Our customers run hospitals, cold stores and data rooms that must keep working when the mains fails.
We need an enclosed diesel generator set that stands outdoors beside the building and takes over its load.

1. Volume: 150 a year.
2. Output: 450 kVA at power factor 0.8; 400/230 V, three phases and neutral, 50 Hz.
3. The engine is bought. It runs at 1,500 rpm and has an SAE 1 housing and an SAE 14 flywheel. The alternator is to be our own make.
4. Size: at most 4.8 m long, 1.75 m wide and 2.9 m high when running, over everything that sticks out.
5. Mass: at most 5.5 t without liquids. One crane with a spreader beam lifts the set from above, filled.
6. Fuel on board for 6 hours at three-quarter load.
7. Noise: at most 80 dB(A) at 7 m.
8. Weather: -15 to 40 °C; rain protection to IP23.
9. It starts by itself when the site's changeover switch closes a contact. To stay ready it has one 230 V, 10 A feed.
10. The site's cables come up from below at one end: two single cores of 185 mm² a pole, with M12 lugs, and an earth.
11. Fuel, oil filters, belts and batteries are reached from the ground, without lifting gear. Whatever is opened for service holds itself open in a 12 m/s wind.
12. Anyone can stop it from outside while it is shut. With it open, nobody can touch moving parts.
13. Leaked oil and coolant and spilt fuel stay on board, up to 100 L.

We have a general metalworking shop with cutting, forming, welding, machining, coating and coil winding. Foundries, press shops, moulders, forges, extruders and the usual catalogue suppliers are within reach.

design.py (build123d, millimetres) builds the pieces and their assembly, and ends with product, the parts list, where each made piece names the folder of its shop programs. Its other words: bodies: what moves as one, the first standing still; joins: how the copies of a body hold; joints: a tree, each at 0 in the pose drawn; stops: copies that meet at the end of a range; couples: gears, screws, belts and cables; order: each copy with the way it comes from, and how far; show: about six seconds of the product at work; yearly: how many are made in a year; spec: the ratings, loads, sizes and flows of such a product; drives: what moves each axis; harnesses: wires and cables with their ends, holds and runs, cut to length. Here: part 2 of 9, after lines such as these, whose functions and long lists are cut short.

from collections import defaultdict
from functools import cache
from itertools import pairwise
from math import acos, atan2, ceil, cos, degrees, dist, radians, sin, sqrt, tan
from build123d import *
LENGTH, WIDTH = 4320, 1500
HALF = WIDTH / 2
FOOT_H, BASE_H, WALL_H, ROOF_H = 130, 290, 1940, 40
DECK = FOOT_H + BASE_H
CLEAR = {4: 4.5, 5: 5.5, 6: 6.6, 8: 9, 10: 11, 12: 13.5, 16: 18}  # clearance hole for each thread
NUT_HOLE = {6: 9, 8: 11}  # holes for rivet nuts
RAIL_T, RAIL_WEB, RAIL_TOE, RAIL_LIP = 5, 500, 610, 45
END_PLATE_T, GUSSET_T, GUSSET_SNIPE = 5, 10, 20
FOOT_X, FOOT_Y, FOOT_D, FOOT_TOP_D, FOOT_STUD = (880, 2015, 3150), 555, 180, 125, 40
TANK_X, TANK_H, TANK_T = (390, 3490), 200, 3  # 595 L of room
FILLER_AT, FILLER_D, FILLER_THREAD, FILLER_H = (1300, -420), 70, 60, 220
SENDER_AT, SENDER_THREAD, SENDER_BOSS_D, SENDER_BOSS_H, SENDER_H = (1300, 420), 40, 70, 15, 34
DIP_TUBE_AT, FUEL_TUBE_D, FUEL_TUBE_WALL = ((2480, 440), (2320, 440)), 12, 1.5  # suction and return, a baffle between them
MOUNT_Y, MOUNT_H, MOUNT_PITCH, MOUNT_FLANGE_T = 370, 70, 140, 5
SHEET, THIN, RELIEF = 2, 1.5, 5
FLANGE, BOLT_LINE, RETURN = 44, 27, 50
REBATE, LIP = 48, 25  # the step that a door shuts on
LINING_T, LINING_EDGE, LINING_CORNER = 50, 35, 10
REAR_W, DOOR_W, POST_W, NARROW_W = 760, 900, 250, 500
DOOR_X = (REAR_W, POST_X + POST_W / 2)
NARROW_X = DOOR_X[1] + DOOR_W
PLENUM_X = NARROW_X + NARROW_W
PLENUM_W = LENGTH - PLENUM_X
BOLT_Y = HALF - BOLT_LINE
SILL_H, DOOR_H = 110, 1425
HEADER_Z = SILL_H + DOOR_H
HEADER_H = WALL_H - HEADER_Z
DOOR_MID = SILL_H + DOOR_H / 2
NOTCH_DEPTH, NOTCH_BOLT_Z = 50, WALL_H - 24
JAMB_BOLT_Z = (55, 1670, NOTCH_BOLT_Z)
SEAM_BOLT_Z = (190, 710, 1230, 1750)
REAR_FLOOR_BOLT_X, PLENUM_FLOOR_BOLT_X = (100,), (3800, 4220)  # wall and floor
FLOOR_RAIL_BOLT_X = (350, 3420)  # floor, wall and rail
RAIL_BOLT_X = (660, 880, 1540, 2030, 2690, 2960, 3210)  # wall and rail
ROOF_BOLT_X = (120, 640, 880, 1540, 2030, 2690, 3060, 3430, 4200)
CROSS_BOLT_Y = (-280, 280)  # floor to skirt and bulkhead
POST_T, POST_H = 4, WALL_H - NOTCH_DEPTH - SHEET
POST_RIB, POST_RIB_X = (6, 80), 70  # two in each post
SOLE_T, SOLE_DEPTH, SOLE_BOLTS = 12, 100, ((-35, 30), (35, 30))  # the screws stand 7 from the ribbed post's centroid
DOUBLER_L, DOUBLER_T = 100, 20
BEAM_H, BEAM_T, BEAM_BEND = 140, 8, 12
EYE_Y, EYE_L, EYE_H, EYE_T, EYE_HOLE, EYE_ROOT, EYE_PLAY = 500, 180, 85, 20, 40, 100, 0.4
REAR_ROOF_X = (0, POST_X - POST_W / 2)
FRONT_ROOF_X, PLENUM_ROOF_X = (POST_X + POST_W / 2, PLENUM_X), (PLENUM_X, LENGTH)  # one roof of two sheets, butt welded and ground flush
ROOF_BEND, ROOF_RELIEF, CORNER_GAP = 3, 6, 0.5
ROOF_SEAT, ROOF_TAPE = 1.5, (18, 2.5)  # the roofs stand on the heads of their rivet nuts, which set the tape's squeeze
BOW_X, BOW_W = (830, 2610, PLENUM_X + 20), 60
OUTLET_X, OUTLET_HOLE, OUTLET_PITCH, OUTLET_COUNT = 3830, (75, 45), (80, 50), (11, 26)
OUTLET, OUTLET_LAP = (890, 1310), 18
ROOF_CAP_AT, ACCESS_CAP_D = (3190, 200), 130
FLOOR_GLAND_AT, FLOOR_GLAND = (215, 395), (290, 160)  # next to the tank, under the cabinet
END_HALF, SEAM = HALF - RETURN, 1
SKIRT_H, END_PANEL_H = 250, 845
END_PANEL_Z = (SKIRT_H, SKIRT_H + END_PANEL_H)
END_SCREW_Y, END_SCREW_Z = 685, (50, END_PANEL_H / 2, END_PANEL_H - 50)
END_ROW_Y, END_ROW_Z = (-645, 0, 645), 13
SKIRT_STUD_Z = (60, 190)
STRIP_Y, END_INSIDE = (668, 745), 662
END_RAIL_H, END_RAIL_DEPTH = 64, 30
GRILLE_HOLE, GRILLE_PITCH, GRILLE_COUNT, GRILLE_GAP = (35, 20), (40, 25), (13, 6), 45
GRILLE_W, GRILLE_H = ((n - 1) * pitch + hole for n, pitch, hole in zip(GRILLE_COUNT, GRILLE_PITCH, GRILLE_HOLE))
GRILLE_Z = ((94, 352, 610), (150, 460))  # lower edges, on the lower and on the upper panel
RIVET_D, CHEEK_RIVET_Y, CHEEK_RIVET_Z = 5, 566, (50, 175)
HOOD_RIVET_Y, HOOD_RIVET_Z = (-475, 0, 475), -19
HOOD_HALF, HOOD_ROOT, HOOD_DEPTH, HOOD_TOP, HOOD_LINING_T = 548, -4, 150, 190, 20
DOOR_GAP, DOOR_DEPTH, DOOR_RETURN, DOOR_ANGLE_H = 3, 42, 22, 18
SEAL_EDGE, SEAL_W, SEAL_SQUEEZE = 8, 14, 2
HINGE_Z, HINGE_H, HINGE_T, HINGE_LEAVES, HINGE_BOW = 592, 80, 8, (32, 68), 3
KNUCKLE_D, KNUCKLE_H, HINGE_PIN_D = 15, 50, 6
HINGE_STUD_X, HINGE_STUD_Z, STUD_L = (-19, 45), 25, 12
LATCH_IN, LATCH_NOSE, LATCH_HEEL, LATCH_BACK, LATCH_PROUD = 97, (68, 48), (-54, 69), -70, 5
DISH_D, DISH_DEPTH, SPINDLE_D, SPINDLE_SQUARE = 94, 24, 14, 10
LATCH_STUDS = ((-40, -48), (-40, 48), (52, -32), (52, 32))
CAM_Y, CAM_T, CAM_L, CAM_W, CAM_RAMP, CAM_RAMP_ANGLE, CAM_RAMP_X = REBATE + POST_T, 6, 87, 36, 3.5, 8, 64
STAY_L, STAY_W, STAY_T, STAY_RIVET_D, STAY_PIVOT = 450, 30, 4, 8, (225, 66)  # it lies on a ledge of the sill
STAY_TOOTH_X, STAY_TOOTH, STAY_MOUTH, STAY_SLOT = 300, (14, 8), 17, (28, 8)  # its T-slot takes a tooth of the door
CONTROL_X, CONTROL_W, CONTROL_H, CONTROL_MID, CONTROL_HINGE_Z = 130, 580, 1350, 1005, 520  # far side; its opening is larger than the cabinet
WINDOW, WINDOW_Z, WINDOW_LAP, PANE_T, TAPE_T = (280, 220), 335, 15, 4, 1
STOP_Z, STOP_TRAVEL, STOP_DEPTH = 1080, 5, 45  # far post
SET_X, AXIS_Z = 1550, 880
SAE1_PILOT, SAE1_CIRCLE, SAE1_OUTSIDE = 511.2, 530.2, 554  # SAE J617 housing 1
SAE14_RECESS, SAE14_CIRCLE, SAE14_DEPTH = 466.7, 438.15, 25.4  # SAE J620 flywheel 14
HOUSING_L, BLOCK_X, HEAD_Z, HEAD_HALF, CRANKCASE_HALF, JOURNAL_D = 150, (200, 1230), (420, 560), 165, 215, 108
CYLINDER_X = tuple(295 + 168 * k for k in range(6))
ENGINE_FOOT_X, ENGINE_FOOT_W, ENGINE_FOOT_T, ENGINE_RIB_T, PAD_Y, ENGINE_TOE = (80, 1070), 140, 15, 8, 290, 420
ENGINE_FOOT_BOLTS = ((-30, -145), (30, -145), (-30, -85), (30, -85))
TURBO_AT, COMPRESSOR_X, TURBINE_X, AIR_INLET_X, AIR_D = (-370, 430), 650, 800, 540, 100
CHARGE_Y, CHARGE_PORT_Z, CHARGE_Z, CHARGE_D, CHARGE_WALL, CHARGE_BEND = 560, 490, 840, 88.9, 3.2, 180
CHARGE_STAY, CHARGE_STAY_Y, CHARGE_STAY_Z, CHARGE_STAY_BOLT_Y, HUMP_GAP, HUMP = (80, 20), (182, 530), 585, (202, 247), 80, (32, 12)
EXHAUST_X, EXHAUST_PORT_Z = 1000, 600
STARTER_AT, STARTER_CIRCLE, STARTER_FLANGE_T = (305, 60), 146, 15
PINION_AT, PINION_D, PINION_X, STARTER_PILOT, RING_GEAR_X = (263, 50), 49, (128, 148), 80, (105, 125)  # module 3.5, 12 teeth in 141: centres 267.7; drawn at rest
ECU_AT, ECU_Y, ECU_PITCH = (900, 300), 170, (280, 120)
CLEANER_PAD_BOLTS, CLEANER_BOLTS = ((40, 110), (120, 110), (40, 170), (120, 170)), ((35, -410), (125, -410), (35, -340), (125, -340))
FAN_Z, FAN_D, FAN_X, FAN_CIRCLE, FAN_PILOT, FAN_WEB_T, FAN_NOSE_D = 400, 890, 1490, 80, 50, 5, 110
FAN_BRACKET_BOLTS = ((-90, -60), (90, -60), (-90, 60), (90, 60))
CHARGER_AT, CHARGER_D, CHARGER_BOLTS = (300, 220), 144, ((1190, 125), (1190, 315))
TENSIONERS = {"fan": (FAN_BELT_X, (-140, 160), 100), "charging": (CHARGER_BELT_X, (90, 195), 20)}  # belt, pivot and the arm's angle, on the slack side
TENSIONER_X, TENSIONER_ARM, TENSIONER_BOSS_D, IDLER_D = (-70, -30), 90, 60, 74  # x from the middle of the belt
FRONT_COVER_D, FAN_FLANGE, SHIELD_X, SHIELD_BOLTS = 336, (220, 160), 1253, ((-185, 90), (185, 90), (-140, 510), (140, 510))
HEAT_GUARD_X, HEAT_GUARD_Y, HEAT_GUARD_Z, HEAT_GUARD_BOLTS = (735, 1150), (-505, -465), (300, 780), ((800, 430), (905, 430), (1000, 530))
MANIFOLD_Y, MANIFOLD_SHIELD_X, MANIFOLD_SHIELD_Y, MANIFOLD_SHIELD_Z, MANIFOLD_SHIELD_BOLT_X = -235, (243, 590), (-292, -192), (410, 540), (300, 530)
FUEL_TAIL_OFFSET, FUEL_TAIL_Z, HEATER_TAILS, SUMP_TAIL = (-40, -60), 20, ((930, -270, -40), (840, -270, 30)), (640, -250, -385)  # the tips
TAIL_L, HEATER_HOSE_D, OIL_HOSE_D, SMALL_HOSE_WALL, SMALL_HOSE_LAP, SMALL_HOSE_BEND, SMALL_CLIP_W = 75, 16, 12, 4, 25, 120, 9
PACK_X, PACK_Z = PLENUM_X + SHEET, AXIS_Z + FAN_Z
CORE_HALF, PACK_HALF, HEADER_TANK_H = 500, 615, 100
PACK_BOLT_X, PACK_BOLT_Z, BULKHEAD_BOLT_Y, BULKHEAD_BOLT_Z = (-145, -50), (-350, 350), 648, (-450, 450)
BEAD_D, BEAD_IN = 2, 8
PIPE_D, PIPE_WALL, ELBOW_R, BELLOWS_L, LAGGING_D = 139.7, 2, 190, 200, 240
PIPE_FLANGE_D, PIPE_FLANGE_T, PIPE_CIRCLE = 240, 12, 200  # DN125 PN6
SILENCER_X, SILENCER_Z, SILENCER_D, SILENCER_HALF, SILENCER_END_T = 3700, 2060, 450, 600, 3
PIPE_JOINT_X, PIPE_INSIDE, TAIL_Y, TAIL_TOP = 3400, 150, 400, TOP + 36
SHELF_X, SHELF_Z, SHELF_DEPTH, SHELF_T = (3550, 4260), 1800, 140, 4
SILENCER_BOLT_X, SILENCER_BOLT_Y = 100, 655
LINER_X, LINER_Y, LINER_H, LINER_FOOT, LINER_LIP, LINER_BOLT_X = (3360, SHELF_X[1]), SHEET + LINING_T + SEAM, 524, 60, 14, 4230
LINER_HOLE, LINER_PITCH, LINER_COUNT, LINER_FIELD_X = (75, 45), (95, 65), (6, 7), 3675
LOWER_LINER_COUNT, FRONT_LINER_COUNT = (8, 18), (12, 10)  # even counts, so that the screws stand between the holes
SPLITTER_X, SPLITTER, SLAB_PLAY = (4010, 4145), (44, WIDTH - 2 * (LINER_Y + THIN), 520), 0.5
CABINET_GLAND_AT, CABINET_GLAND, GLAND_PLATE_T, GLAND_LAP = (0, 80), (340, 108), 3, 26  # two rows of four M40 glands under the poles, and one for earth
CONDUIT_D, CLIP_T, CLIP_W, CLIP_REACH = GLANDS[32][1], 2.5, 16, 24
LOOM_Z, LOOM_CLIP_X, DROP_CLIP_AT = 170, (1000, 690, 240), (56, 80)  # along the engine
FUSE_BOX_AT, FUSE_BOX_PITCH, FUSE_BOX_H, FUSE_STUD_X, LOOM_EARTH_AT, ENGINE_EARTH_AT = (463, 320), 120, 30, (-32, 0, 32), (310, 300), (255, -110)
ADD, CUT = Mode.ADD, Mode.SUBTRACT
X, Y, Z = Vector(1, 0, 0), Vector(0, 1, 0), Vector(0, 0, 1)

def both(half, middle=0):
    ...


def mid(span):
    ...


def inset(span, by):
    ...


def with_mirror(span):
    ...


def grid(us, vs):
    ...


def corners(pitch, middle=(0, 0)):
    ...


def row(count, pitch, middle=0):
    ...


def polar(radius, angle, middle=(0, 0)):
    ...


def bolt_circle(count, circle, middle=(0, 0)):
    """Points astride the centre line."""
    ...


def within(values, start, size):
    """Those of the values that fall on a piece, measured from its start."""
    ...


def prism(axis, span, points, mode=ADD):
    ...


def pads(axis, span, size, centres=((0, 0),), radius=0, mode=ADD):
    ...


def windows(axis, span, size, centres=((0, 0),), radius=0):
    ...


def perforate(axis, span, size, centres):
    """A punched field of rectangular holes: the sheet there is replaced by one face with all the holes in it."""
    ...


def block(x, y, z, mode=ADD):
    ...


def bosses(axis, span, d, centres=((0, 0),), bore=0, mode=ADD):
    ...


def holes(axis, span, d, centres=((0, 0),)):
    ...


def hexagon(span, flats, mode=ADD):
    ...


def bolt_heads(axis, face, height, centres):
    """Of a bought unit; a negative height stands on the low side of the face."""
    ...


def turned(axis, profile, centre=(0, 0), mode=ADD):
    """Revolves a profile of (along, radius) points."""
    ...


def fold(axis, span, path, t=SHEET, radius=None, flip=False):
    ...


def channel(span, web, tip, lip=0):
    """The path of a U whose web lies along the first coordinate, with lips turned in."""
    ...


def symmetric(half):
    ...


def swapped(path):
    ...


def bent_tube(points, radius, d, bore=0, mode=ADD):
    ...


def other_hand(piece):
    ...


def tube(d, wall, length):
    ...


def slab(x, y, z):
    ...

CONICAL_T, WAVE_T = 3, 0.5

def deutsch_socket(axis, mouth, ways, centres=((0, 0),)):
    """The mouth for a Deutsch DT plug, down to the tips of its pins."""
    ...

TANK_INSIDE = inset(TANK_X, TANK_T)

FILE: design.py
def make_filler_cap():
    with BuildPart() as part:
        turned("Z", [(-14, 0), (-14, FILLER_THREAD / 2), (0, FILLER_THREAD / 2), (0, 42), (22, 42, 4), (22, 0)])
        holes("Z", (0, 22), 14, bolt_circle(8, 92))
    return part.part


def make_level_sender():
    with BuildPart() as part:
        hexagon((0, 14), 50)
        bosses("Z", (14, SENDER_H), 36)
        deutsch_socket("Z", SENDER_H, 2)
        bosses("Z", (-12, 0), SENDER_THREAD)
        bosses("Z", (-TANK_H, -12), 12)
        bosses("Z", (-TANK_H + 10, -TANK_H + 40), 32)  # float
    return part.part


def make_foot():
    with BuildPart() as part:
        turned("Z", [(0, 0), (0, FOOT_D / 2, 3), (12, FOOT_D / 2), (FOOT_H, FOOT_TOP_D / 2, 14), (FOOT_H, 0)])
        bosses("Z", (FOOT_H, FOOT_H + FOOT_STUD), 16)
    return part.part


def make_mount():
    with BuildPart() as part:
        pads("Z", (0, MOUNT_FLANGE_T), (110, MOUNT_PITCH + 36), radius=30)
        turned("Z", [(0, 0), (0, 52), (30, 52, 6), (42, 40), (50, 40), (50, 50), (MOUNT_H, 50, 8), (MOUNT_H, 0)])
        holes("Z", (0, MOUNT_FLANGE_T), CLEAR[12], grid([0], both(MOUNT_PITCH / 2)))
        holes("Z", (MOUNT_H - 35, MOUNT_H), 16)
    return part.part


# ================================================================ canopy walls (the near side's; the far side's are mirrored)
DECK_BOLT_X = REAR_FLOOR_BOLT_X + FLOOR_RAIL_BOLT_X + RAIL_BOLT_X + PLENUM_FLOOR_BOLT_X
SKIN = (0, SHEET)


def wall_tray(width, height, rear=FLANGE, front=FLANGE):
    fold("Z", inset((0, height), RELIEF), [(0, rear), (0, 0), (width, 0), (width, front)])
    fold("X", inset((0, width), RELIEF), swapped(channel((0, height), 0, FLANGE)))


def corner_ears(x):
    """A corner's return shows on the end wall, and runs the whole height."""
    block(x, (RELIEF, RETURN), (0, WALL_H))


def deck_holes(start, width):
    holes("Z", SKIN, CLEAR[8], grid(within(DECK_BOLT_X, start, width), [BOLT_LINE]))


def eave_holes(start, width, height=WALL_H):
    holes("Z", (height - SHEET, height), CLEAR[8], grid(within(ROOF_BOLT_X, start, width), [BOLT_LINE]))


def seam_holes(x, heights):
    holes("X", both(POST_T, x), CLEAR[8], grid([BOLT_LINE], heights))


def jamb(x, way, t=SHEET):
    """The flange at x runs on as a lip into the door opening."""
    fold("Z", inset((SILL_H, HEADER_Z), LIP + 1), [(x, LIP), (x, REBATE), (x + way * LIP, REBATE)], t, flip=True)


def hinge_holes(x, middle, spread=HINGE_Z):
    holes("Y", SKIN, CLEAR[6], [(x, z) for hinge in both(spread, middle) for z in both(HINGE_STUD_Z, hinge)])


def make_near_rear_panel():
    with BuildPart() as part:
        wall_tray(REAR_W, WALL_H, rear=RETURN)
        corner_ears(SKIN)
        jamb(REAR_W, 1)
        deck_holes(0, REAR_W)
        eave_holes(0, REAR_W)
        seam_holes(REAR_W, JAMB_BOLT_Z)
        hinge_holes(REAR_W + HINGE_STUD_X[0], DOOR_MID)
    return part.part


CONTROL_AT = (CONTROL_X + CONTROL_W / 2, CONTROL_MID)


def make_far_rear_panel():
    with BuildPart() as part:
        add(make_near_rear_panel())
        windows("Y", SKIN, (CONTROL_W, CONTROL_H), [CONTROL_AT], 2)
        hinge_holes(CONTROL_X + HINGE_STUD_X[0], CONTROL_MID, CONTROL_HINGE_Z)
    return other_hand(part.part)


def make_control_frame():
    """The rebate of the control door, welded on edge behind its opening."""
    x, z = both(CONTROL_W / 2 + SHEET + POST_T), both(CONTROL_H / 2 + SHEET + POST_T)
    with BuildPart() as part:
        fold("Z", inset(z, 2 * RELIEF), channel(x, CAM_Y, SHEET), POST_T)
        fold("X", inset(x, 2 * RELIEF), swapped(channel(z, CAM_Y, SHEET)), POST_T)
        windows("Y", (REBATE, CAM_Y), (CONTROL_W - 2 * LIP, CONTROL_H - 2 * LIP), radius=5)
    return part.part


def make_near_narrow_panel():
    with BuildPart() as part:
        wall_tray(NARROW_W, WALL_H)
        jamb(0, -1)
        deck_holes(NARROW_X, NARROW_W)
        eave_holes(NARROW_X, NARROW_W)
        seam_holes(0, JAMB_BOLT_Z)
        seam_holes(NARROW_W, SEAM_BOLT_Z)
        hinge_holes(-HINGE_STUD_X[0], DOOR_MID)
    return part.part


def make_far_narrow_panel():
    return other_hand(make_near_narrow_panel())


def make_near_plenum_panel():
    with BuildPart() as part:
        wall_tray(PLENUM_W, WALL_H, front=RETURN)
        corner_ears((PLENUM_W - SHEET, PLENUM_W))
        deck_holes(PLENUM_X, PLENUM_W)
        eave_holes(PLENUM_X, PLENUM_W)
        seam_holes(0, SEAM_BOLT_Z)
        holes("Y", SKIN, CLEAR[6], liner_screws(*LOWER_LINER[1:]))
    return part.part


def make_far_plenum_panel():
    return other_hand(make_near_plenum_panel())


LEDGE_Y, LEDGE_Z, STAY_HOLE = STAY_PIVOT[1] + STAY_W / 2, SILL_H + LIP, STAY_RIVET_D + 0.2


def make_sill():
    ledge, stop = (LEDGE_Z - SHEET, LEDGE_Z), LEDGE_Y + RELIEF
    with BuildPart() as part:
        wall_tray(DOOR_W, SILL_H)
        fold("X", inset((0, DOOR_W), RELIEF), [(LIP, SILL_H), (REBATE, SILL_H), (REBATE, LEDGE_Z), (LEDGE_Y, LEDGE_Z)], flip=True)
        fold("X", both(LIP, DOOR_W / 2), [(STAY_PIVOT[1], ledge[0]), (stop, ledge[0]), (stop, LEDGE_Z + 10)])  # stops the stay
        holes("Z", ledge, STAY_HOLE, grid(inset((0, DOOR_W), STAY_PIVOT[0]), STAY_PIVOT[1:]))
        deck_holes(DOOR_X[0], DOOR_W)
        for x in (0, DOOR_W):
            seam_holes(x, within(JAMB_BOLT_Z, 0, SILL_H))
    return part.part


def make_header():
    with BuildPart() as part:
        wall_tray(DOOR_W, HEADER_H)
        fold("X", inset((0, DOOR_W), RELIEF), [(LIP, 0), (REBATE, 0), (REBATE, -LIP)], flip=True)
        eave_holes(DOOR_X[0], DOOR_W, HEADER_H)
        for x in (0, DOOR_W):
            seam_holes(x, within(JAMB_BOLT_Z, HEADER_Z, HEADER_H))
    return part.part


def wall_lining(width, height):
    return slab(inset((0, width), LINING_EDGE), (SHEET, SHEET + LINING_T), inset((0, height), LINING_EDGE))


def make_near_rear_lining():
    return wall_lining(REAR_W, WALL_H)


CONTROL_NOTCH = ((2 * (REAR_W - CONTROL_X + LINING_EDGE), CONTROL_H + 20), [(REAR_W, CONTROL_MID)])


def make_far_rear_lining():
    with BuildPart() as part:
        add(wall_lining(REAR_W, WALL_H))
        windows("Y", (0, SHEET + LINING_T), *CONTROL_NOTCH, LINING_CORNER)
    return other_hand(part.part)


def make_narrow_lining():
    return wall_lining(NARROW_W, WALL_H)


def make_header_lining():
    return wall_lining(DOOR_W, HEADER_H)


SHELF_LEG = 70
LOWER_LINING_H = SHELF_Z - DECK - SHELF_LEG - RELIEF - LINING_EDGE
LOWER_LINER = ((PLENUM_W - 2 * LINING_EDGE, LOWER_LINING_H), LOWER_LINER_COUNT, (PLENUM_W / 2, LINING_EDGE + LOWER_LINING_H / 2))  # size, holes, middle
LINING_DEPTH, LINER_DEPTH = (SHEET, SHEET + LINING_T), (SHEET + LINING_T, SHEET + LINING_T + THIN)


def liner_screws(count, middle):
    """Three rows of three, between the liner's holes."""
    return grid(*(row(3, n * pitch / 2, at) for n, pitch, at in zip(count, LINER_PITCH, middle)))


def screwed_layer(axis, span, size, count, middle, perforated=False):
    """A board, or the perforated sheet that keeps it in place, pierced for the screws that hold both."""
    with BuildPart() as part:
        pads(axis, span, size, [middle])
        if perforated:
            perforate(axis, span, LINER_HOLE, grid(*map(row, count, LINER_PITCH, middle)))
        holes(axis, span, CLEAR[6], liner_screws(count, middle))
    return part.part


def make_lower_plenum_lining():
    return screwed_layer("Y", LINING_DEPTH, *LOWER_LINER)


def make_lower_plenum_liner():
    return screwed_layer("Y", LINER_DEPTH, *LOWER_LINER, perforated=True)


def make_upper_plenum_lining():
    """It stands on the shelf, behind the liner."""
    return slab(inset((0, PLENUM_W), LINING_EDGE), (SHEET, SHEET + LINING_T), (0, LINER_H))


# ================================================================ lifting frame
def make_near_post():
    with BuildPart() as part:
        fold("Z", (0, POST_H), channel(both(POST_W / 2), 0, FLANGE - 1), POST_T)
        for way in (-1, 1):
            jamb(way * POST_W / 2, way, POST_T)
            seam_holes(way * POST_W / 2, within(JAMB_BOLT_Z, 0, POST_H))
    return part.part


def make_far_post():
    with BuildPart() as part:
        add(make_near_post())
        holes("Y", (0, POST_T), 22.5, [(0, STOP_Z)])  # 22 mm hole for the stop button
    return part.part


def make_post_sole():
    half = POST_W / 2 - POST_T
    with BuildPart() as part:
        prism("Z", (0, SOLE_T), [(-half, POST_T, 6), (half, POST_T, 6), (half, SOLE_DEPTH, 20), (-half, SOLE_DEPTH, 20)])
        holes("Z", (0, SOLE_T), CLEAR[16], SOLE_BOLTS)
    return part.part


def make_post_rib():
    """Carries the lift from the beam down to the sole."""
    return slab(both(POST_RIB[0] / 2), (POST_T, POST_T + POST_RIB[1]), (SOLE_T, POST_H - BEAM_T))


def post_doubler_blank():
    x, y = SOLE_BOLTS[1]
    edge = 2 * RAIL_T - y  # clear of the rail's bend
    return slab(both(x - GUSSET_T / 2), (edge, edge + DOUBLER_L), (0, DOUBLER_T))


def make_post_doubler():
    """Under the rail's flange: it takes a screw of the post, and hands its pull to the gusset."""
    with BuildPart() as part:
        add(post_doubler_blank())
        holes("Z", (0, DOUBLER_T), 16)
    return part.part


def make_lifting_beam():
    with BuildPart() as part:
        fold("Y", both(HALF - 2 * POST_T), channel(both(POST_W / 2 - POST_T), 0, -BEAM_H), BEAM_T, BEAM_BEND)
        windows("Z", (-BEAM_T, 0), (EYE_L + EYE_PLAY, EYE_T + EYE_PLAY), grid([0], both(EYE_Y)))
    return part.part


def make_lifting_eye():
    """It comes up through the beam's web, sealed by a weld all round; its root is a diaphragm, welded to both legs."""
    leg, snipe = POST_W / 2 - POST_T - BEAM_T - EYE_PLAY / 2, BEAM_BEND
    with BuildPart() as part:
        prism("Y", both(EYE_T / 2), symmetric([(leg, -EYE_ROOT), (leg, -BEAM_T - snipe), (leg - snipe, -BEAM_T), (EYE_L / 2, -BEAM_T), (EYE_L / 2, 15), (30, EYE_H, 40)]))
        holes("Y", both(EYE_T / 2), EYE_HOLE, [(0, EYE_HOLE)])
    return part.part


def make_gutter():
    """Lines the notch between the two roofs, whose ends seal on its lips. Its windows are seal-welded to the beam all round; it drains over the posts."""
    half, height = POST_W / 2, WALL_H - POST_H
    with BuildPart() as part:
        fold("Y", both(HALF), channel(both(half), 0, height))
        block(both(half), both(END_HALF + SHEET), (height - RELIEF, height), CUT)
        for way in (-1, 1):
            fold("Y", both(END_HALF), [(way * (half - SHEET), height / 2), (way * (half - SHEET), height), (way * (half + LIP), height)])
        windows("Z", SKIN, (EYE_L + 14, EYE_T + 14), grid([0], both(EYE_Y)), 5)
        holes("X", both(POST_W / 2), CLEAR[8], grid(both(BOLT_Y), [NOTCH_BOLT_Z - POST_H]))
    return part.part


# ================================================================ floors, bulkhead, roofs
FLOOR_HALF, FLOOR_BOLT_Z = HALF - RELIEF, 25


def gland_screws(size, middle=(0, 0)):
    return corners((size[0] + GLAND_LAP, size[1] + GLAND_LAP), middle)


def gland_plate(size):
    """Aluminium, so that no steel closes round a single core; the installer drills it."""
    with BuildPart() as part:
        pads("Z", (0, GLAND_PLATE_T), (size[0] + 2 * GLAND_LAP, size[1] + 2 * GLAND_LAP), radius=5)
        holes("Z", (0, GLAND_PLATE_T), CLEAR[6], gland_screws(size))
    return part.part


def make_floor_gland_plate():
    return gland_plate(FLOOR_GLAND)


def make_rear_floor():
    end = TANK_INSIDE[0]
    with BuildPart() as part:
        block((RELIEF, end - RELIEF), both(FLOOR_HALF), SKIN)
        fold("Y", both(END_INSIDE), [(RELIEF, 0), (end, 0), (end, LIP)])
        holes("Z", SKIN, CLEAR[8], grid(within(DECK_BOLT_X, 0, end), both(BOLT_Y)) + grid([BOLT_LINE], CROSS_BOLT_Y))
        windows("Z", SKIN, FLOOR_GLAND, [FLOOR_GLAND_AT], 10)
        holes("Z", SKIN, NUT_HOLE[6], gland_screws(FLOOR_GLAND, FLOOR_GLAND_AT))
    return part.part


def make_plenum_floor():
    start, end = 2 * SHEET, PLENUM_W - RELIEF
    with BuildPart() as part:
        block((start + RELIEF, end), both(FLOOR_HALF), SKIN)
        fold("Y", both(END_INSIDE), [(end, 0), (start, 0), (start, FLANGE)])
        holes("Z", SKIN, CLEAR[8], grid(within(DECK_BOLT_X, PLENUM_X, PLENUM_W), both(BOLT_Y)) + grid([PLENUM_W - BOLT_LINE], CROSS_BOLT_Y))
        holes("X", (start, start + SHEET), CLEAR[8], grid(CROSS_BOLT_Y, [FLOOR_BOLT_Z]))
        holes("Z", SKIN, 10, grid(row(2, 400, 600), CROSS_BOLT_Y))  # rain drains
    return part.part


def make_bulkhead():
    fan = PACK_Z - DECK
    with BuildPart() as part:
        block(SKIN, both(FLOOR_HALF), inset((0, WALL_H), RELIEF))
        fold("Y", both(END_HALF - RELIEF), [(0, RELIEF), (0, WALL_H), (FLANGE, WALL_H)])
        windows("X", SKIN, (2 * CORE_HALF, 2 * CORE_HALF), [(0, fan)], 10)
        holes("X", SKIN, LAGGING_D + 10, [(TURBO_AT[0], SILENCER_Z - DECK)])
        holes("X", SKIN, CLEAR[8], grid(both(BOLT_Y), SEAM_BOLT_Z) + grid(CROSS_BOLT_Y, [SHEET + FLOOR_BOLT_Z])
              + grid(both(BULKHEAD_BOLT_Y), [fan + z for z in BULKHEAD_BOLT_Z]))
    return part.part


ROOF_SKIN = (ROOF_H - SHEET, ROOF_H)


def roof_bolts(span):
    return grid(within(ROOF_BOLT_X, span[0], span[1] - span[0]), both(BOLT_Y))


def roof_tray(span, rear=True, front=True):
    """rear, front: whether that end is folded down and under, like the sides."""
    length, edge = span[1] - span[0], (ROOF_SEAT, ROOF_H - ROOF_RELIEF)
    fold("X", (ROOF_RELIEF * rear, length - ROOF_RELIEF * front), channel(both(HALF), ROOF_H, ROOF_SEAT, FLANGE), radius=ROOF_BEND)
    for end, way in [(0, 1)] * rear + [(length, -1)] * front:
        fold("Y", both(HALF - ROOF_RELIEF), [(length / 2, ROOF_H), (end, ROOF_H), (end, ROOF_SEAT + ROOF_RELIEF)], radius=ROOF_BEND)
        fold("Y", both(END_INSIDE), [(end, ROOF_H / 2), (end, ROOF_SEAT), (end + way * LIP, ROOF_SEAT)], radius=ROOF_BEND)
        for side in (-1, 1):  # ears that close the corner
            block((end, end + way * SHEET), (side * (END_INSIDE + SHEET), side * (HALF - SHEET - CORNER_GAP)), edge)
            block((end, end + way * ROOF_RELIEF), (side * (HALF - SHEET), side * HALF), (edge[0] + ROOF_RELIEF, edge[1]))
    holes("Z", (ROOF_SEAT, ROOF_SEAT + SHEET), NUT_HOLE[8], roof_bolts(span))


def make_rear_roof():
    with BuildPart() as part:
        roof_tray(REAR_ROOF_X)
    return part.part


def make_front_roof():
    with BuildPart() as part:
        roof_tray(FRONT_ROOF_X, front=False)
        holes("Z", ROOF_SKIN, ACCESS_CAP_D, [(ROOF_CAP_AT[0] - FRONT_ROOF_X[0], ROOF_CAP_AT[1])])
    return part.part


def make_plenum_roof():
    with BuildPart() as part:
        roof_tray(PLENUM_ROOF_X, rear=False)
        windows("Z", ROOF_SKIN, OUTLET, [(OUTLET_X - PLENUM_X, 0)], RELIEF)  # air outlet
    return part.part


def roof_tape(length):
    """Drawn at its free height, into the walls that squeeze it."""
    (width, t), size, middle = ROOF_TAPE, (length - 2 * SEAM, WIDTH - 2 * SEAM), [(length / 2, 0)]
    with BuildPart() as part:
        pads("Z", (ROOF_SEAT - t, ROOF_SEAT), size, middle)
        windows("Z", (ROOF_SEAT - t, ROOF_SEAT), [side - 2 * width for side in size], middle)
    return part.part


def make_rear_roof_tape():
    return roof_tape(REAR_ROOF_X[1])


def make_front_roof_tape():
    return roof_tape(LENGTH - FRONT_ROOF_X[0])


def make_outlet_grille():
    """Spot welded under the roof's opening."""
    tail = (SILENCER_X - OUTLET_X, TAIL_Y)
    field = grid(*map(row, OUTLET_COUNT, OUTLET_PITCH))
    with BuildPart() as part:
        pads("Z", SKIN, [size + 2 * OUTLET_LAP for size in OUTLET], radius=RELIEF)
        perforate("Z", SKIN, OUTLET_HOLE, [(x, y) for x, y in field if max(abs(x - tail[0]), abs(y - tail[1])) > 120])
        holes("Z", SKIN, 160, [tail])
    return part.part


def make_roof_bow():
    with BuildPart() as part:
        fold("Y", both(END_HALF), channel(both(BOW_W / 2), 0, ROOF_SKIN[0]))
    return part.part


ROOF_BAYS = ((0, BOW_X[0]), (BOW_X[0], REAR_ROOF_X[1]), (FRONT_ROOF_X[0], BOW_X[1]), (BOW_X[1], BOW_X[2]))


def roof_lining(bay):
    return slab(inset((0, bay[1] - bay[0]), LINING_EDGE), both(END_HALF - RELIEF), (ROOF_SKIN[0] - LINING_T, ROOF_SKIN[0]))


def make_rear_roof_lining():
    return roof_lining(ROOF_BAYS[0])


def make_middle_roof_lining():
    return roof_lining(ROOF_BAYS[2])


CAP_WAY = (ACCESS_CAP_D + 10, [(ROOF_CAP_AT[0] - BOW_X[1], ROOF_CAP_AT[1])])


def make_front_roof_lining():
    with BuildPart() as part:
        add(roof_lining(ROOF_BAYS[3]))
        holes("Z", (-LINING_T, ROOF_H), *CAP_WAY)
    return part.part


def make_access_cap():
    r = ACCESS_CAP_D / 2
    with BuildPart() as part:
        turned("Z", [(8, 0), (8, r + 12, 5), (0, r + 12), (0, r - 0.1), (-SHEET, r - 0.1), (-SHEET, r + 0.6), (-12, r - 1), (-12, r - 2), (5, r - 2), (5, 0)])
    return part.part


# ================================================================ canopy ends
END_Y = both(END_HALF - SEAM)
END_SCREWS = grid(both(END_SCREW_Y), END_SCREW_Z) + grid(END_ROW_Y, [END_ROW_Z])
HOOD_RIVETS = grid(both(CHEEK_RIVET_Y), CHEEK_RIVET_Z) + grid(HOOD_RIVET_Y, [HOOD_RIVET_Z])
STRIP_NUT_Z = [panel + z for panel in END_PANEL_Z for z in END_SCREW_Z]
RIVET_HOLE = RIVET_D + 0.2


def make_corner_strip():
    """Spot welded behind a corner's return: the land of the end panels."""
    with BuildPart() as part:
        block(both(SHEET / 2), [y - END_SCREW_Y for y in STRIP_Y], inset((0, WALL_H), 2 * RELIEF))
        holes("X", both(SHEET), NUT_HOLE[8], grid([0], STRIP_NUT_Z))
        holes("X", both(SHEET), CLEAR[8], grid([0], SKIRT_STUD_Z))
    return part.part


def make_end_rail():
    """Spot welded behind a panel's upper edge: the land of the panel above."""
    with BuildPart() as part:
        fold("Y", both(END_INSIDE), swapped(channel(both(END_RAIL_H / 2), 0, END_RAIL_DEPTH)))
        holes("X", SKIN, NUT_HOLE[8], grid(END_ROW_Y, [END_ROW_Z]))
    return part.part


def make_skirt():
    with BuildPart() as part:
        fold("Y", END_Y, [(0, SKIRT_H - SEAM), (0, 0), (FLANGE, 0)])
        holes("Z", SKIN, CLEAR[8], grid([BOLT_LINE], CROSS_BOLT_Y))
    return part.part


def lower_end_panel():
    with BuildPart() as part:
        block(SKIN, END_Y, inset((0, END_PANEL_H), SEAM))
        holes("X", SKIN, CLEAR[8], END_SCREWS)
    return part.part


def upper_end_panel():
    with BuildPart() as part:
        fold("Y", END_Y, [(0, SEAM), (0, END_PANEL_H), (LIP, END_PANEL_H)])
        holes("X", SKIN, CLEAR[8], END_SCREWS)
    return part.part


def front_panel(blank):
    with BuildPart() as part:
        add(blank)
        holes("X", SKIN, CLEAR[6], liner_screws(*FRONT_LINER[1:]))
    return part.part


def make_lower_front_panel():
    return front_panel(lower_end_panel())


def make_upper_front_panel():
    return front_panel(upper_end_panel())


def intake_panel(blank, grilles):
    columns = [y for middle in both((GRILLE_W + GRILLE_GAP) / 2) for y in row(GRILLE_COUNT[0], GRILLE_PITCH[0], middle)]
    with BuildPart() as part:
        add(blank)
        holes("X", SKIN, RIVET_HOLE, [(y, low + z) for low in grilles for y, z in HOOD_RIVETS])
        for low in grilles:
            perforate("X", SKIN, GRILLE_HOLE, grid(columns, row(GRILLE_COUNT[1], GRILLE_PITCH[1], low + GRILLE_H / 2)))
    return part.part


def make_lower_intake_panel():
    return intake_panel(lower_end_panel(), GRILLE_Z[0])


def make_upper_intake_panel():
    return intake_panel(upper_end_panel(), GRILLE_Z[1])


HOOD_KNEE = (HOOD_DEPTH, HOOD_ROOT + HOOD_DEPTH)  # the floor rises at 45 degrees


def make_hood():
    """Turns the air upward behind a row of grilles and sheds the rain."""
    with BuildPart() as part:
        fold("Y", both(HOOD_HALF), [(0, HOOD_RIVET_Z - 13), (0, HOOD_ROOT), HOOD_KNEE, (HOOD_DEPTH, HOOD_TOP)], THIN)
        holes("X", (0, THIN), RIVET_HOLE, grid(HOOD_RIVET_Y, [HOOD_RIVET_Z]))
    return part.part


def make_far_hood_cheek():
    lap = 6
    with BuildPart() as part:
        fold("Z", (HOOD_ROOT - 2 * lap, HOOD_TOP), [(0, CHEEK_RIVET_Y + 13), (0, HOOD_HALF), (HOOD_DEPTH + lap, HOOD_HALF)], THIN)
        prism("Y", (HOOD_HALF, HOOD_HALF + THIN), [(2 * lap, HOOD_ROOT - 2 * lap), (HOOD_DEPTH + lap, HOOD_ROOT - 2 * lap), (HOOD_DEPTH + lap, HOOD_KNEE[1] - lap)], CUT)
        holes("X", (0, THIN), RIVET_HOLE, grid([CHEEK_RIVET_Y], CHEEK_RIVET_Z))
    return part.part


def make_near_hood_cheek():
    return other_hand(make_far_hood_cheek())


def make_hood_divider():
    with BuildPart() as part:
        prism("Y", both(THIN / 2), [(RELIEF, HOOD_ROOT + RELIEF), (*HOOD_KNEE, 2 * THIN), (HOOD_DEPTH, HOOD_TOP), (RELIEF, HOOD_TOP)])
    return part.part


def make_hood_lining():
    """Lies under the hood's floor; x runs up the slope."""
    return slab((20, 205), both(HOOD_HALF - RELIEF), (-THIN - HOOD_LINING_T, -THIN))


FRONT_LINER = ((2 * END_INSIDE, END_PANEL_H - 2 * LINING_EDGE), FRONT_LINER_COUNT, (0, END_PANEL_H / 2))


def make_front_lining():
    return screwed_layer("X", LINING_DEPTH, *FRONT_LINER)


def make_front_liner():
    return screwed_layer("X", LINER_DEPTH, *FRONT_LINER, perforated=True)

# ================================================================ doors
def door(width, height, spread):
    x, z = inset((0, width), DOOR_GAP), both(height / 2 - DOOR_GAP)
    latch = width - LATCH_IN
    with BuildPart() as part:
        fold("Z", inset(z, RELIEF), channel(x, 0, DOOR_DEPTH, DOOR_RETURN))
        fold("X", inset(x, RELIEF), swapped(channel(z, 0, DOOR_DEPTH - SHEET)))
        hinge_holes(HINGE_STUD_X[1], 0, spread)
        holes("Y", SKIN, DISH_D + 1, [(latch, 0)])
        holes("Y", SKIN, CLEAR[6], [(latch + u, v) for u, v in LATCH_STUDS])
    return part.part


def make_door():
    return door(DOOR_W, DOOR_H, HINGE_Z)


def door_angle(width):
    """Spot welded inside a door's top and bottom flange: the seal's land there."""
    with BuildPart() as part:
        fold("X", both(width / 2 - DOOR_GAP - DOOR_RETURN - 0.5), [(2 * RELIEF, 0), (DOOR_DEPTH, 0), (DOOR_DEPTH, DOOR_ANGLE_H)])
    return part.part


def make_door_angle():
    with BuildPart() as part:
        add(door_angle(DOOR_W))
        pads("Y", (DOOR_DEPTH - SHEET, DOOR_DEPTH), (STAY_TOOTH[0], 2 * STAY_TOOTH[1]), grid(both(DOOR_W / 2 - STAY_TOOTH_X), [DOOR_ANGLE_H]), 1)
    return part.part


STAY_GRIP = SHEET + STAY_T + WAVE_T


def make_door_stay():
    """A push or pull on the door lodges the tooth in an end of the slot, where the stay can't swing off it."""
    bar = (-STAY_W / 2, STAY_L + STAY_W)
    with BuildPart() as part:
        pads("Z", both(STAY_T / 2), (bar[1] - bar[0], STAY_W), [(mid(bar), 0)], 10)
        holes("Z", both(STAY_T), STAY_HOLE)
        windows("Z", both(STAY_T), STAY_SLOT, [(STAY_L, 0)])
        windows("Z", both(STAY_T), (STAY_MOUTH, STAY_W), [(STAY_L, -STAY_W / 2)])
    return part.part


def stayed():
    """How far the door and the stay have swung out when the tooth is in the slot."""
    pivot, tooth = (Vector(at) - Vector(HINGE_AXIS) for at in (STAY_PIVOT, (STAY_TOOTH_X, DOOR_DEPTH - SHEET / 2)))
    spread = degrees(acos((pivot.length ** 2 + tooth.length ** 2 - STAY_L ** 2) / (2 * pivot.length * tooth.length)))
    opening = spread + tooth.get_angle(X) - pivot.get_angle(X)
    return opening, (tooth.rotate(Axis.Z, -opening) - pivot).get_angle(X)


def make_control_door_angle():
    return door_angle(CONTROL_W)


WINDOW_AT = (CONTROL_W / 2, -WINDOW_Z)  # this door hangs with its z downward
PANE = (WINDOW[0] + 2 * WINDOW_LAP, WINDOW[1] + 2 * WINDOW_LAP)


def make_control_door():
    with BuildPart() as part:
        add(door(CONTROL_W, CONTROL_H, CONTROL_HINGE_Z))
        windows("Y", SKIN, WINDOW, [WINDOW_AT], 20)
    return part.part


def make_window_tape():
    with BuildPart() as part:
        pads("Y", (0, TAPE_T), PANE, radius=20 + WINDOW_LAP)
        windows("Y", (0, TAPE_T), WINDOW, radius=20)
    return part.part


def make_window_pane():
    with BuildPart() as part:
        pads("Y", (0, PANE_T), PANE, radius=20 + WINDOW_LAP)
    return part.part


DOOR_NOTCHES = (((2 * HINGE_LEAVES[1], HINGE_H + 10), grid([0], both(HINGE_Z))), ((2 * (LATCH_IN - LATCH_BACK), 2 * CAM_L + 20), [(DOOR_W, 0)]))


def make_door_lining():
    depth = (SHEET, SHEET + LINING_T)
    with BuildPart() as part:
        block(inset((0, DOOR_W), LINING_EDGE), depth, both(DOOR_H / 2 - LINING_EDGE))
        for notch in DOOR_NOTCHES:
            windows("Y", depth, *notch, LINING_CORNER)
    return part.part


def door_seal(width, height):
    """A hollow bulb, which a door squeezes with about 230 N. Drawn at its free height, into the door."""
    depth, size = (DOOR_DEPTH - SEAL_SQUEEZE, REBATE), (width - 2 * SEAL_EDGE, height - 2 * SEAL_EDGE)
    with BuildPart() as part:
        pads("Y", depth, size, [(width / 2, 0)], SEAL_W + 2)  # the envelope of its walls of 1.5
        windows("Y", depth, (size[0] - 2 * SEAL_W, size[1] - 2 * SEAL_W), [(width / 2, 0)], 2)
    return part.part


def make_door_seal():
    return door_seal(DOOR_W, DOOR_H)


def make_control_door_seal():
    return door_seal(CONTROL_W, CONTROL_H)


HINGE_AXIS = (0, -HINGE_T)


def hinge_plate(way, width, stud_x):
    tip, half = way * (width - HINGE_BOW), HINGE_H / 2
    prism("Y", (-HINGE_T, 0), [(way, -half), (tip, -half, 5), (way * (width + 1), 0, 200), (tip, half, 5), (way, half)])
    holes("Z", both(half), KNUCKLE_D + 0.6, [HINGE_AXIS])
    bosses("Y", (0, STUD_L), 6, grid([stud_x], both(HINGE_STUD_Z)))


def knuckle(way, span):
    bosses("Z", span, KNUCKLE_D, [HINGE_AXIS])
    block((way, way * KNUCKLE_D), (-HINGE_T, 0), span)


def make_hinge_foot():
    with BuildPart() as part:
        hinge_plate(-1, HINGE_LEAVES[0], HINGE_STUD_X[0])
        knuckle(-1, (KNUCKLE_H / 2, HINGE_H / 2))
        knuckle(-1, (-HINGE_H / 2, -KNUCKLE_H / 2))
        bosses("Z", both(HINGE_H / 2), HINGE_PIN_D, [HINGE_AXIS])
    return part.part


def make_hinge_leaf():
    with BuildPart() as part:
        hinge_plate(1, HINGE_LEAVES[1], HINGE_STUD_X[1])
        knuckle(1, both(KNUCKLE_H / 2 - 0.1))
        holes("Z", both(HINGE_H / 2), HINGE_PIN_D + 0.1, [HINGE_AXIS])
    return part.part


DISH_FLOOR = DISH_DEPTH - 3


def make_latch_body():
    (nose, narrow), (heel, wide) = LATCH_NOSE, LATCH_HEEL
    with BuildPart() as part:
        prism("Y", (-LATCH_PROUD, 0), [(nose, -narrow, 8), (nose, narrow, 8), (heel, wide, 12), (LATCH_BACK - 4, 0, 110), (heel, -wide, 12)])
        fillet(part.faces().sort_by(Axis.Y)[0].edges(), 3)
        bosses("Y", (0, DISH_DEPTH), DISH_D)
        bosses("Y", (DISH_DEPTH, CAM_Y - 0.2), SPINDLE_D + 12)
        bosses("Y", (0, STUD_L), 6, LATCH_STUDS)
        holes("Y", (-LATCH_PROUD, DISH_FLOOR), DISH_D - 6)
        holes("Y", (0, CAM_Y), SPINDLE_D + 0.1)
    return part.part


def make_latch_handle():
    grip = (1 - LATCH_PROUD, 8)
    with BuildPart() as part:
        bosses("Y", (grip[0], DISH_FLOOR - 0.1), 28)
        pads("Y", grip, (56, 16), [(6, 0)], 5)
        pads("Y", grip, (13, 64), [(-22, 0)], 6)
        windows("Y", (grip[0], grip[0] + 4), (2, 9))  # keyway
        bosses("Y", (0, CAM_Y), SPINDLE_D)
        pads("Y", (CAM_Y, CAM_Y + CAM_T - 0.2), (SPINDLE_SQUARE, SPINDLE_SQUARE), radius=1)
        holes("Y", (CAM_Y - 14, CAM_Y + CAM_T), 6)
    return part.part


def latch_cam_blank():
    half = CAM_W / 2
    with BuildPart() as part:
        prism("Z", (0, CAM_T), [(-half, -half, 10), (CAM_L, -half, 2), (CAM_L, half, 6), (-half, half, 10)])
        windows("Z", (0, CAM_T), (SPINDLE_SQUARE + 0.2, SPINDLE_SQUARE + 0.2), radius=0.5)
    return part.part


def make_latch_cam():
    half = CAM_W / 2
    with BuildPart() as part:
        add(latch_cam_blank())
        prism("X", (CAM_RAMP_X, CAM_L), [(-half, 0), (CAM_RAMP / tan(radians(CAM_RAMP_ANGLE)) - half, 0), (-half, CAM_RAMP)], CUT)  # on the tip only: draws the door onto its seal
    return part.part


CAM_WASHER_T = 1.6


def make_cam_washer():
    return tube(18, 5.8, CAM_WASHER_T)  # ISO 7093 M6


def make_stop_switch():
    """22 mm device, on a threaded barrel."""
    with BuildPart() as part:
        bosses("Y", (-12, 0), 30)
        bosses("Y", (0, 18), 22)
        bosses("Y", (18, STOP_DEPTH), 19)
        holes("Y", (-12, 8), 14.1)
    return part.part


def make_stop_button():
    with BuildPart() as part:
        turned("Y", [(-32, 0), (-30, 20, 6), (-12 - STOP_TRAVEL, 20), (-12 - STOP_TRAVEL, 7), (0, 7), (0, 0)])
    return part.part


def make_stop_nut():
    return tube(30, 4, 8)


# ================================================================ plenum fittings
SHELF_BOLTS = grid((*both(SILENCER_BOLT_X, SILENCER_X), LINER_BOLT_X), [SILENCER_BOLT_Y])


def make_near_shelf():
    """Carries the silencer and the splitters."""
    with BuildPart() as part:
        fold("X", (0, SHELF_X[1] - SHELF_X[0]), [(SHEET, -SHELF_LEG), (SHEET, 0), (SHELF_DEPTH, 0)], SHELF_T)
        holes("Z", (-SHELF_T, 0), CLEAR[8], [(x - SHELF_X[0], HALF - y) for x, y in SHELF_BOLTS])
    return part.part


def make_far_shelf():
    return other_hand(make_near_shelf())


def make_near_plenum_liner():
    """It keeps the wall's wool in place beside the silencer, and holds the ends of both splitters over their whole height."""
    (rear, front), z = LINER_X, (0, LINER_H)
    with BuildPart() as part:
        fold("X", (rear + RELIEF, front), [(LINER_Y + LINER_FOOT, 0), (LINER_Y, 0), (LINER_Y, LINER_H), (LINER_Y + LINER_LIP, LINER_H)], THIN)
        fold("Z", inset(z, RELIEF), [(front, LINER_Y), (rear, LINER_Y), (rear, LINER_Y + LINER_LIP)], THIN)
        perforate("Y", (LINER_Y, LINER_Y + THIN), LINER_HOLE, grid(*map(row, LINER_COUNT, LINER_PITCH, (LINER_FIELD_X, mid(z)))))
        holes("Z", (0, THIN), CLEAR[8], [(x, HALF - y) for x, y in SHELF_BOLTS])
    return part.part


def make_far_plenum_liner():
    return other_hand(make_near_plenum_liner())


def make_splitter():
    """Its slab slides in behind the lips; its end flanges, turned the other way, are spot welded to the liners."""
    depth, y, z = SPLITTER[0], both(SPLITTER[1] / 2), (0, SPLITTER[2])
    with BuildPart() as part:
        fold("Y", inset(y, RELIEF), swapped(channel(z, 0, depth, LINER_LIP)), THIN)
        fold("Z", inset(z, RELIEF), swapped(channel(y, THIN, -LIP)), THIN)
    return part.part


def make_splitter_lining():
    return slab(inset((0, SPLITTER[0]), THIN + SLAB_PLAY), both(SPLITTER[1] / 2), inset((0, SPLITTER[2]), THIN + SLAB_PLAY))


# ================================================================ engine and what is bolted to it
SAE1_BOLTS, SAE14_BOLTS = bolt_circle(12, SAE1_CIRCLE), bolt_circle(8, SAE14_CIRCLE)
PIPE_BOLTS = bolt_circle(8, PIPE_CIRCLE)
EXHAUST_AT = (EXHAUST_X, TURBO_AT[0])
PAD_BOLTS = [(foot + x, z) for foot in ENGINE_FOOT_X for x, z in ENGINE_FOOT_BOLTS]
CLIP_BOLTS, FUSE_BOX_BOLTS = [*grid(LOOM_CLIP_X, [LOOM_Z + CLIP_REACH]), DROP_CLIP_AT], grid(both(FUSE_BOX_PITCH / 2, FUSE_BOX_AT[0]), FUSE_BOX_AT[1:])
ENGINE_EARTH_X = ENGINE_FOOT_X[1] + ENGINE_FOOT_W / 2
CHARGE_STAY_BOLTS = grid([COMPRESSOR_X], [y for pair in with_mirror(CHARGE_STAY_BOLT_Y) for y in pair])
MANIFOLD_SHIELD_BOLTS, MANIFOLD_BOSS_Z = grid(MANIFOLD_SHIELD_BOLT_X, [MANIFOLD_Y]), MANIFOLD_SHIELD_Z[1] - THIN
ENGINE_TAPS = [  # thread, axis, from and to, centres
    (10, "X", (0, 25), SAE1_BOLTS),
    (16, "Y", (-PAD_Y, 28 - PAD_Y), PAD_BOLTS),
    (16, "Y", (PAD_Y, PAD_Y - 28), PAD_BOLTS),
    (10, "Y", (-PAD_Y, 25 - PAD_Y), CLEANER_PAD_BOLTS),
    (12, "X", (BLOCK_X[0], BLOCK_X[0] - 25), [polar(STARTER_CIRCLE / 2, a, STARTER_AT) for a in (-100, 0, 100)]),
    (8, "Y", (ECU_Y, ECU_Y - 20), [*corners(ECU_PITCH, ECU_AT), *FUSE_BOX_BOLTS, LOOM_EARTH_AT]),
    (8, "Y", (PAD_Y, PAD_Y - 16), CLIP_BOLTS),
    (12, "X", (ENGINE_EARTH_X, ENGINE_EARTH_X - 28), [ENGINE_EARTH_AT]),
    (10, "Y", (CRANKCASE_HALF, CRANKCASE_HALF - 25), CHARGER_BOLTS),
    (12, "X", (BLOCK_X[1], BLOCK_X[1] - 25), [(y, FAN_Z + z) for y, z in FAN_BRACKET_BOLTS]),
    (16, "Z", (EXHAUST_PORT_Z, EXHAUST_PORT_Z - 20), bolt_circle(8, PIPE_CIRCLE, EXHAUST_AT)),
    (8, "X", (SHIELD_X, SHIELD_X - 20), SHIELD_BOLTS),
    (8, "Y", (HEAT_GUARD_Y[0] + THIN, HEAT_GUARD_Y[0] + 20), HEAT_GUARD_BOLTS),
    (8, "Z", (MANIFOLD_BOSS_Z, MANIFOLD_BOSS_Z - 20), MANIFOLD_SHIELD_BOLTS),
    (12, "Z", (CHARGE_STAY_Z, CHARGE_STAY_Z - 28), CHARGE_STAY_BOLTS),
    *((10, "X", (mid(span) + TENSIONER_X[0], mid(span) + TENSIONER_X[0] - 25), [pivot]) for span, pivot, _ in TENSIONERS.values()),
]
FUEL_TAILS = [(x - SET_X + FUEL_TAIL_OFFSET[0], y + FUEL_TAIL_OFFSET[1], FUEL_TAIL_Z) for x, y in DIP_TUBE_AT]
STARTER_BOLTS = [polar(STARTER_CIRCLE / 2, a) for a in (-100, 0, 100)]


def hose_elbow(tip, root_y, d):
    """A fitting that leaves the engine's side and points down."""
    x, y, z = tip
    bent_tube([(x, root_y, z + TAIL_L), (x, y, z + TAIL_L), tip], 1.5 * d, d)
    holes("Z", (z, z + TAIL_L / 2), d - 3, [(x, y)])


def stub_bead(axis, at, centre):
    """On a charge air stub of a bought unit."""
    r = CHARGE_D / 2
    turned(axis, [(at - 2 * BEAD_D, r - 1), (at - BEAD_D / 2, r + BEAD_D), (at + BEAD_D / 2, r + BEAD_D), (at + 2 * BEAD_D, r - 1)], centre)


BLOCK_HALF, SUMP_Z, COVER_TOP, PORT_Z = 150, (-420, -120), 700, 480
WEB_X = [mid(pair) for pair in pairwise(CYLINDER_X)]


def flywheel_housing():
    """With the timing gear case and the starter's flange."""
    rear, (deck, top), hatch = BLOCK_X[0], HEAD_Z, SAE1_OUTSIDE / 2 + 6
    with BuildPart() as part:
        bosses("X", (0, HOUSING_L), SAE1_OUTSIDE)
        block(both(ENGINE_FOOT_W / 2, ENGINE_FOOT_X[0]), both(PAD_Y), (-170, 200))
        prism("X", (HOUSING_L, rear), symmetric([(230, -180, 40), (230, 300, 60), (175, top, 30)]))
        bosses("X", (HOUSING_L + 5, rear), STARTER_CIRCLE + 34, [STARTER_AT])
        bosses("X", (RING_GEAR_X[0] - 7, rear), PINION_D + 24, [PINION_AT])  # the pinion's pocket
        bosses("X", (HOUSING_L - 12, HOUSING_L), 170, [(0, deck)])  # cover of the camshaft's gear
        pads("Z", (0, hatch), (80, 110), [(HOUSING_L / 2, 0)], 12)  # barring hatch
        holes("X", (0, HOUSING_L - 15), SAE1_PILOT)
        bolt_heads("Z", hatch, 6.5, grid([HOUSING_L / 2], both(40)))
        bolt_heads("X", HOUSING_L - 12, -6.5, bolt_circle(6, 140, (0, deck)))
        bolt_heads("X", HOUSING_L, -8, symmetric([(205, 260), (188, 400), (150, 535), (50, 540)]))
    return part.part


def crankcase():
    """The ribbed block with its sump, front cover and pads."""
    (rear, front), deck, (floor, rail_z) = BLOCK_X, HEAD_Z[0], SUMP_Z
    with BuildPart() as rib:
        prism("X", both(8), symmetric([(170, floor + 70), (CRANKCASE_HALF + 8, rail_z), (CRANKCASE_HALF - 2, 110), (BLOCK_HALF + 12, 200), (BLOCK_HALF + 12, deck)]))
    with BuildPart() as part:
        prism("X", BLOCK_X, symmetric([(CRANKCASE_HALF, rail_z), (CRANKCASE_HALF, 130, 30), (BLOCK_HALF, 230, 30), (BLOCK_HALF, deck)]))
        prism("X", inset(BLOCK_X, 15), symmetric([(165, floor, 30), (195, rail_z)]))
        bosses("X", (front - 15, front + 30), FRONT_COVER_D)
        pads("Z", (rail_z - 12, rail_z + 14), (front - rear - 20, 2 * CRANKCASE_HALF + 20), [(mid(BLOCK_X), 0)], 20)
        block(both(ENGINE_FOOT_W / 2, ENGINE_FOOT_X[1]), both(PAD_Y), (-170, -50))
        add([Pos(X=x) * rib.part for x in WEB_X])
        bolt_heads("Z", rail_z - 12, -6.5, grid(CYLINDER_X[:-1], both(CRANKCASE_HALF - 2)))
    return part.part
